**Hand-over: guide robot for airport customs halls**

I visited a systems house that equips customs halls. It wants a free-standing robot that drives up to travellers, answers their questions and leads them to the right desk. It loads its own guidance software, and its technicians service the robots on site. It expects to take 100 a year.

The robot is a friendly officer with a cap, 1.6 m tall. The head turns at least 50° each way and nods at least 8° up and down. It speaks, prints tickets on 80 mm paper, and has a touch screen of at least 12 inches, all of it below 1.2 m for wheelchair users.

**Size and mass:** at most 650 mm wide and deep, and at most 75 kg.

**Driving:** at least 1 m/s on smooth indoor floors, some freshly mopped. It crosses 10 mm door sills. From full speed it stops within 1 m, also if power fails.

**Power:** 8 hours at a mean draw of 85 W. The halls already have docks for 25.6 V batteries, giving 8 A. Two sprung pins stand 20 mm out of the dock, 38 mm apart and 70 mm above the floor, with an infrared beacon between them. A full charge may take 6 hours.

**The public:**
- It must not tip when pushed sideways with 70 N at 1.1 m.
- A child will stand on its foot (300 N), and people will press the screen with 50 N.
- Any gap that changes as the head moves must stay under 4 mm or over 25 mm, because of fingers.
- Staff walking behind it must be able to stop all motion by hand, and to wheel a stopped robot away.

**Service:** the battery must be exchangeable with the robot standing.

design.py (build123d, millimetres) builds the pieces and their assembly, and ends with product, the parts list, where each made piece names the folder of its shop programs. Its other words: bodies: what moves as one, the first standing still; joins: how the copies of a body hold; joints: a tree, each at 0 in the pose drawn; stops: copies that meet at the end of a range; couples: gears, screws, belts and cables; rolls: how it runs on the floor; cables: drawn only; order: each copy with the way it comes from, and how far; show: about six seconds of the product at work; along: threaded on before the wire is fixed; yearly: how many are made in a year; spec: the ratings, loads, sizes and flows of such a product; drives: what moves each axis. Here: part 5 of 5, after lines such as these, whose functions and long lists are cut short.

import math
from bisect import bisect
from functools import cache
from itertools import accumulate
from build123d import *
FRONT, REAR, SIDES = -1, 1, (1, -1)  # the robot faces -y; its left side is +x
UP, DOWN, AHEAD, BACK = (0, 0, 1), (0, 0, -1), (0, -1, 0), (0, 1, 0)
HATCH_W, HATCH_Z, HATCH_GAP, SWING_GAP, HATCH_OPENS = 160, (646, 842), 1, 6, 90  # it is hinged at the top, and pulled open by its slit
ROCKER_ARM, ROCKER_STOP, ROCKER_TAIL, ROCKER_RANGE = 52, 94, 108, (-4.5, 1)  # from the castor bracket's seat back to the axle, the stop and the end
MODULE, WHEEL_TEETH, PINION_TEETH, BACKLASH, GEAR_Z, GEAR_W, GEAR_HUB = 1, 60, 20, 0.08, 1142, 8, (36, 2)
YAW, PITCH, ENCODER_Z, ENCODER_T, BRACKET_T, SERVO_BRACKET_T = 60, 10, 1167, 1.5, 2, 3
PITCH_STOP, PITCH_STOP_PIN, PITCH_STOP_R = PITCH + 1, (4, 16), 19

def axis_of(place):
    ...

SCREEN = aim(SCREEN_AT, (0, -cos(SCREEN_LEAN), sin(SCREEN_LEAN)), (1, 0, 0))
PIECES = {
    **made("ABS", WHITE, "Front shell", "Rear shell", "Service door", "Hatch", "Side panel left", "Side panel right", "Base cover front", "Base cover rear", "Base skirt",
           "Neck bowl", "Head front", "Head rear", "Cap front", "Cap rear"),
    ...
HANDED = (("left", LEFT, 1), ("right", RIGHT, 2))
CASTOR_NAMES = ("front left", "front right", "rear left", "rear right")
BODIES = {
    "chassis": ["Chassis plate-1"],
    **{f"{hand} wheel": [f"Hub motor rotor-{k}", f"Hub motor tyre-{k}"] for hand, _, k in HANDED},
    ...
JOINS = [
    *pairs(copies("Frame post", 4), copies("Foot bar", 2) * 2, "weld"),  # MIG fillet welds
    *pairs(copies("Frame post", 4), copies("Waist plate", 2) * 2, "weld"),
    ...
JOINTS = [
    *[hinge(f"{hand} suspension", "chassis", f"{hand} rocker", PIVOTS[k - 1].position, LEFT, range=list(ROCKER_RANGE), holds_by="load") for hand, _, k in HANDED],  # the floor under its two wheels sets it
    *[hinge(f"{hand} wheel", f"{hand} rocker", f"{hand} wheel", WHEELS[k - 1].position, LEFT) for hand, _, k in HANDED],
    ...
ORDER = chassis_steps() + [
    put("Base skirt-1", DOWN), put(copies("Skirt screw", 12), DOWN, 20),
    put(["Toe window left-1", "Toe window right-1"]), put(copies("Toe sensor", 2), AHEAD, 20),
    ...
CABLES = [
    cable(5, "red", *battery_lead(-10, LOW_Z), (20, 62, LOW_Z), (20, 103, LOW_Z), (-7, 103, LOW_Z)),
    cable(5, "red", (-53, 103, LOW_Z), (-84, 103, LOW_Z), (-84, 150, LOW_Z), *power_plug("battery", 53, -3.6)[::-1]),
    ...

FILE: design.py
product = {
    "name": "Airport guide service robot",
    "yearly": 100,
    "pieces": PIECES,
    "bodies": BODIES,
    "joins": JOINS,
    "joints": JOINTS,
    "stops": [
        *[{"joint": f"{hand} suspension", "at": at, "between": [f"Axle block-{k}", f"Rocker buffer-{k + upper}"]} for hand, _, k in HANDED for at, upper in zip(ROCKER_RANGE, (0, 2))],
        *[{"joint": "head pitch", "at": way * PITCH_STOP, "between": ["Head yoke-1", "Pitch stop pin-1"]} for way in SIDES],
        {"joint": "hatch", "at": 0, "between": ["Hatch-1", "Hatch frame-1"]},
        {"joint": "hatch", "at": HATCH_OPENS, "between": ["Hatch-1", "Front shell-1"]},
    ],
    "couples": [{"follows": "yaw pinion", "drive": "head yaw", "ratio": -WHEEL_TEETH / PINION_TEETH, "between": ["Yaw pinion-1", "Yaw wheel-1"]}],
    "rolls": {"along": list(AHEAD), "wheels": [[f"{hand} wheel", f"Hub motor tyre-{k}"] for hand, _, k in HANDED] + [[f"{name} castor", f"Castor wheel-{k}"] for k, name in enumerate(CASTOR_NAMES, 1)]},
    "drives": [
        *[{"joint": f"{hand} wheel", "by": [f"Hub motor stator-{k}", f"Hub motor rotor-{k}"], "rated": 4, "peak": 10, "speed": 1060, "brake": True} for hand, _, k in HANDED],  # 1.2 m/s ahead, 0.2 m/s in reverse
        {"joint": "head yaw", "by": ["Yaw motor-1", "Yaw motor shaft-1"], "rated": 1.5, "peak": 3, "speed": 60, "brake": False},
        {"joint": "head pitch", "by": ["Pitch servo-1", "Pitch servo shaft-1"], "rated": 1, "peak": 2.9, "speed": 30, "brake": False},
    ],
    "cables": CABLES,
    "order": ORDER,
    "show": [
        {"move": {"roll": 450}, "seconds": 1.5},
        {"move": {"head yaw": -50, "head pitch": -6}, "seconds": 1},
        {"move": {"head pitch": PITCH}, "seconds": 0.6},
        {"move": {"head pitch": -PITCH}, "seconds": 0.8},
        {"move": {"head yaw": 55, "head pitch": 0}, "seconds": 1.8},
        {"move": {"roll": 900, "head yaw": 0}, "seconds": 1.5},
    ],
    "spec": {"grams": 60000, "size": [None, None, 1600], "volts": 25.6, "watts": 85, "run_hours": 8,
             "loads": [*[{"on": wheel, "newtons": 600, "way": list(UP)} for wheel in ("Castor wheel-1", "Castor wheel-3")],  # a castor's rating, met at a sill
                       {"on": "Toe plate-1", "newtons": 300, "way": list(DOWN)},  # a child on a toe
                       {"on": "Monitor glass-1", "newtons": 50, "way": list(-axis_of(SCREEN))}]},
}
